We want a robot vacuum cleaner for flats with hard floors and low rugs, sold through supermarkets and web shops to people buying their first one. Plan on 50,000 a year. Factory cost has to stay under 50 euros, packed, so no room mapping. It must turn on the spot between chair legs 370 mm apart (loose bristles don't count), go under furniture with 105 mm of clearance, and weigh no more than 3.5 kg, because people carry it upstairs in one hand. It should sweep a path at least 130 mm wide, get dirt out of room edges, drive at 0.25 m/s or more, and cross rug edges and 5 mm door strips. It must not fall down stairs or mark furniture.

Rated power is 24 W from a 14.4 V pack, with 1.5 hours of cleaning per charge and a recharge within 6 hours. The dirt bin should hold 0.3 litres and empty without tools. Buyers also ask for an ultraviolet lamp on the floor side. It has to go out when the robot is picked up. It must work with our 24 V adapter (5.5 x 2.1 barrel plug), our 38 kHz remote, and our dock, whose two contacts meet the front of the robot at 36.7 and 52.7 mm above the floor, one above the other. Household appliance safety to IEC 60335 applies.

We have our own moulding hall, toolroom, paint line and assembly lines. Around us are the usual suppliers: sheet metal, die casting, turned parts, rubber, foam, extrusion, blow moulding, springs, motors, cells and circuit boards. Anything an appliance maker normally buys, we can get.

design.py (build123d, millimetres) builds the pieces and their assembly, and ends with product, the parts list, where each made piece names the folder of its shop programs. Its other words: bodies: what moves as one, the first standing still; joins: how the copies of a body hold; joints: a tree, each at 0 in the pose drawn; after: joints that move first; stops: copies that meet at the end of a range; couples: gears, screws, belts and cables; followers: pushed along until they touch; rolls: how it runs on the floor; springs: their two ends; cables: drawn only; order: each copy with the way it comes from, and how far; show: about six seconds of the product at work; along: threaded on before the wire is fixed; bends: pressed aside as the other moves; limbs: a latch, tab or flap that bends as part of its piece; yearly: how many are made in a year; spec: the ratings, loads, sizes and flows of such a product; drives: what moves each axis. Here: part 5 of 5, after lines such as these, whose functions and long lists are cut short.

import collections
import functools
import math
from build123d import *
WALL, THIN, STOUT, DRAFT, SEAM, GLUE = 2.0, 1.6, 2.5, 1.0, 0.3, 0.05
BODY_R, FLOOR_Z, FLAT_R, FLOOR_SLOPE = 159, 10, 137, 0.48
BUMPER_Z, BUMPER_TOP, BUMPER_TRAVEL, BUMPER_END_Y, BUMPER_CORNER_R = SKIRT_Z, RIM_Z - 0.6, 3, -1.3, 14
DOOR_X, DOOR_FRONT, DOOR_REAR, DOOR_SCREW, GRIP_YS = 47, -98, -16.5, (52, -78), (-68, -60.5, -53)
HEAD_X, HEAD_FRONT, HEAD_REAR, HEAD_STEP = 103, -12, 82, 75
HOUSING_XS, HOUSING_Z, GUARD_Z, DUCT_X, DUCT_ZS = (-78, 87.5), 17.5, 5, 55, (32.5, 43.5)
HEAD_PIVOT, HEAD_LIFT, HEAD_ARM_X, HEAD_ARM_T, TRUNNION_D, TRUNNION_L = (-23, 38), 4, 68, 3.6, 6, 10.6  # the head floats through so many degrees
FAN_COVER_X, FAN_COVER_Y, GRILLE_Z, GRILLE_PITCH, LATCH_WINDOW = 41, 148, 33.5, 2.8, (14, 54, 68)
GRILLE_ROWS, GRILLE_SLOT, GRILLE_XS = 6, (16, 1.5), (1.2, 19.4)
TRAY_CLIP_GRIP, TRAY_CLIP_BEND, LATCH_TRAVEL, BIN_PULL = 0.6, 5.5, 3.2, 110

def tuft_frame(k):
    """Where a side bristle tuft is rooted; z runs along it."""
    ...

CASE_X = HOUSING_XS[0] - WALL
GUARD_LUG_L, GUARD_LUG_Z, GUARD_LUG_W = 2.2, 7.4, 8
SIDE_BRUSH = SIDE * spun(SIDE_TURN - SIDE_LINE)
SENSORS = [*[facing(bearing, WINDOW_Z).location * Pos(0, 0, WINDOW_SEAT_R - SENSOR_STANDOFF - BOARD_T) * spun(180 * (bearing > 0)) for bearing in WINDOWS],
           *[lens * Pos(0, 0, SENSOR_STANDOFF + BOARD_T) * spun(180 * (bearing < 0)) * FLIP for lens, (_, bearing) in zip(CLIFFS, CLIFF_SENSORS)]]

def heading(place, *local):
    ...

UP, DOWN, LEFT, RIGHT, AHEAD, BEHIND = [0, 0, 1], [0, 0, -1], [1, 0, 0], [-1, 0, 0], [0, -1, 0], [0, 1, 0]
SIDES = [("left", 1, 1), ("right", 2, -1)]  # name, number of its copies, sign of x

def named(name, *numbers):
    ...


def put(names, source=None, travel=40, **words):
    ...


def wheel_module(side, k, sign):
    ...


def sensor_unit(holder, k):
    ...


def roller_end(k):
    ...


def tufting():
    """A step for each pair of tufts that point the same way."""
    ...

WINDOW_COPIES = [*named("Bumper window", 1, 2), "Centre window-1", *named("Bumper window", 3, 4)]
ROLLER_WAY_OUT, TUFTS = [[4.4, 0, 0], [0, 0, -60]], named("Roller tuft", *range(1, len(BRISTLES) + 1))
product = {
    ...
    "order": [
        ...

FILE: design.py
        {"group": "brush head", "steps": [
            put("Brush gearcase-1"), put(named("Roller bush", 1, 2), LEFT), put(["Brush motor-1", "Brush motor rotor-1"], LEFT), put(named("Brush motor screw", 1, 2), RIGHT), put("Brush pinion-1", RIGHT),
            put(named("Brush gear pin", 1, 2), RIGHT), put("Brush gear-1", RIGHT), put("Idler gear-1", RIGHT), put(["Roller gear-1", "Beater gear-1"], RIGHT), put("Brush gearcase lid-1", RIGHT),
            put(named("Brush lid screw", 1, 2, 3, 4), RIGHT), put("Brush housing-1", LEFT, 60), put(named("Flange screw", 1, 2), LEFT), put("Duct seal-1", BEHIND)]},
        put("@brush head", DOWN, 80),
        *[step for side, k, sign in SIDES for step in (wheel_module(side, k, sign), put(f"@{side} wheel module", DOWN, 80), put(f"{side.title()} cradle-1", DOWN),
                                                       put(named("Cradle screw", 3 * k - 2, 3 * k - 1, 3 * k), DOWN))],
        put(named("Hanger washer", 1, 2), UP), put(named("Hanger screw", 1, 2), UP), put(named("Arm spring", 1, 2), UP),
        {"group": "caster", "steps": [put("Caster fork-1"), put("Caster stem-1", DOWN), put("Stem ring-1", UP, 12), put("Caster roller-1", DOWN), put("Caster pin-1", LEFT)]},
        put("@caster", DOWN, 60),
        {"group": "bumper", "steps": [
            put("Bumper carrier-1"), *[step for k, window in enumerate(WINDOW_COPIES, 1) for step in (sensor_unit(window, k), put(f"@sensor {k}", heading(SENSORS[k - 1], 0, 0, 1)))],
            put("Bumper skin-1", AHEAD, 170), put(named("Bumper spring", 1, 2), BEHIND)]},
        put("@bumper", UP, 70), put(named("Bumper washer", 1, 2), UP), put(named("Bumper screw", 1, 2), UP),
        put("Main board-1", UP), put(named("Board screw", *range(1, 7)), UP),
        {"group": "bin", "steps": [
            put("Bin body-1"), put("Outlet filter-1", UP), put("Filter hood-1", DOWN), put(named("Filter hood screw", 1, 2), UP),
            {"group": "fan", "steps": [put("Motor plate-1"), put(["Fan motor-1", "Fan motor rotor-1"], UP), put(named("Fan motor screw", 1, 2), DOWN), put("Impeller-1", DOWN)]},
            put("@fan", UP), put(named("Plate screw", 1, 2, 3, 4), UP),
            {"group": "latch", "steps": [put("Fan cover-1"), put("Latch spring-1", AHEAD), put("Bin latch-1", AHEAD)]}, put("@latch", BEHIND), put(named("Fan cover screw", 1, 2), AHEAD),
            {"group": "bin lid", "steps": [put("Bin lid-1"), put(named("Contact rivet", 1, 2), UP)]}, put("@bin lid", UP), put(named("Bin lid screw", 1, 2, 3, 4), UP),
            {"group": "filter", "steps": [put("Filter frame-1"), put("Filter-1", UP)]}, put("@filter", DOWN),
            put("Bin tray-1", DOWN), put("Tray pin-1", LEFT), put("Tray pin-2", RIGHT)]},
        put("@bin", BEHIND, 120),
        {"group": "top", "steps": [
            put("Body shell-1"), put("Rim strip-1", AHEAD), put("Touch board-1", UP), put(named("Touch screw", 1, 2, 3, 4), UP), put(named("Key pad", 1, 2, 3, 4), UP), put("Infrared receiver-1", UP),
            put("Receiver dome-1", UP), put("Handle-1", UP), put("Top cover-1", UP), put(named("Top screw", *range(1, 7)), DOWN),
            {"group": "panel", "steps": [put("Touch panel-1"), put("Light guide-1", DOWN), put(["Start key-1", *named("Mode key", 1, 2, 3)], UP)]}, put("@panel", UP)]},
        put("@top", UP, 70), put(named("Body screw", *range(1, 7)), DOWN, 70),
        put(["Left wheel cover-1", "Right wheel cover-1", "Left corner cover-1", "Right corner cover-1"], DOWN), put(named("Cover screw", 2, 3, 4, 6, 7, 8), DOWN),
        {"group": "battery", "steps": [put("Battery-1"), put("Battery pad-1", UP)]}, put("@battery", DOWN, 60),
        put("Battery door-1", turn={"at": [0, DOOR_REAR + 0.2, FLOOR_Z + WALL + 0.15], "axis": LEFT, "angle": 5}, path=[[0, -2.4, -0.21], [0, 0, -40]]), put(named("Cover screw", 1, 5), DOWN),
        {"group": "roller", "steps": [put("Roller core-1"), *tufting(), *roller_end(1)]}, put("@roller", path=ROLLER_WAY_OUT),
        {"group": "beater", "steps": [put("Beater core-1"), put("Beater sleeve-1", LEFT, 180), *roller_end(2)]}, put("@beater", path=ROLLER_WAY_OUT),
        {"group": "guard", "steps": [put("Brush guard-1"), put("Pickup lip-1", DOWN)]},
        put("@guard", turn={"at": [CASE_X + 0.3, 0, GUARD_LUG_Z + 0.1], "axis": BEHIND, "angle": 6.5}, path=[[0, 0, -0.05], [2.4, 0, -0.22], [0, 0, -40]]),
        {"group": "side brush", "steps": [put("Side brush hub-1"), *[put(f"Side bristles-{k + 1}", heading(SIDE_BRUSH * tuft_frame(k), 0, 0, 1), 20) for k in range(4)]]},
        put("@side brush", DOWN), put("Side brush screw-1", DOWN),
    ],
    "show": [
        {"move": {"roll": 160, "side brush": 450, "roller": 900, "fan": 2250}, "seconds": 1.5, "steady": True},
        {"move": {"roll": 210, "head": HEAD_LIFT, "side brush": 585, "roller": 1170, "fan": 2925}, "seconds": 0.5, "steady": True},
        {"move": {"roll": 260, "head": 0, "side brush": 720, "roller": 1440, "fan": 3600}, "seconds": 0.5, "steady": True},
        {"move": {"bumper": BUMPER_TRAVEL}, "seconds": 0.3},
        {"move": {"bumper": 0, "roll": 120, "caster": 180, "side brush": 1080, "roller": 2160, "fan": 5400}, "seconds": 1.2},
        {"move": {"handle": 90, "bin latch": LATCH_TRAVEL - 0.1}, "seconds": 0.7},
        {"move": {"bin": 90}, "seconds": 1.3},
    ],
    "spec": {"size": [2 * BODY_R + 2, 2 * BODY_R + 2, 92], "grams": 3000, "volts": 14.4, "watts": 24, "run_hours": 1.5,
             "flows": [{"of": "air", "in": [0, HEAD_STEP, sum(DUCT_ZS) / 2], "out": [9, BODY_R - 1.5, GRILLE_Z + 2 * GRILLE_PITCH + GRILLE_SLOT[1] / 2]}]},
}
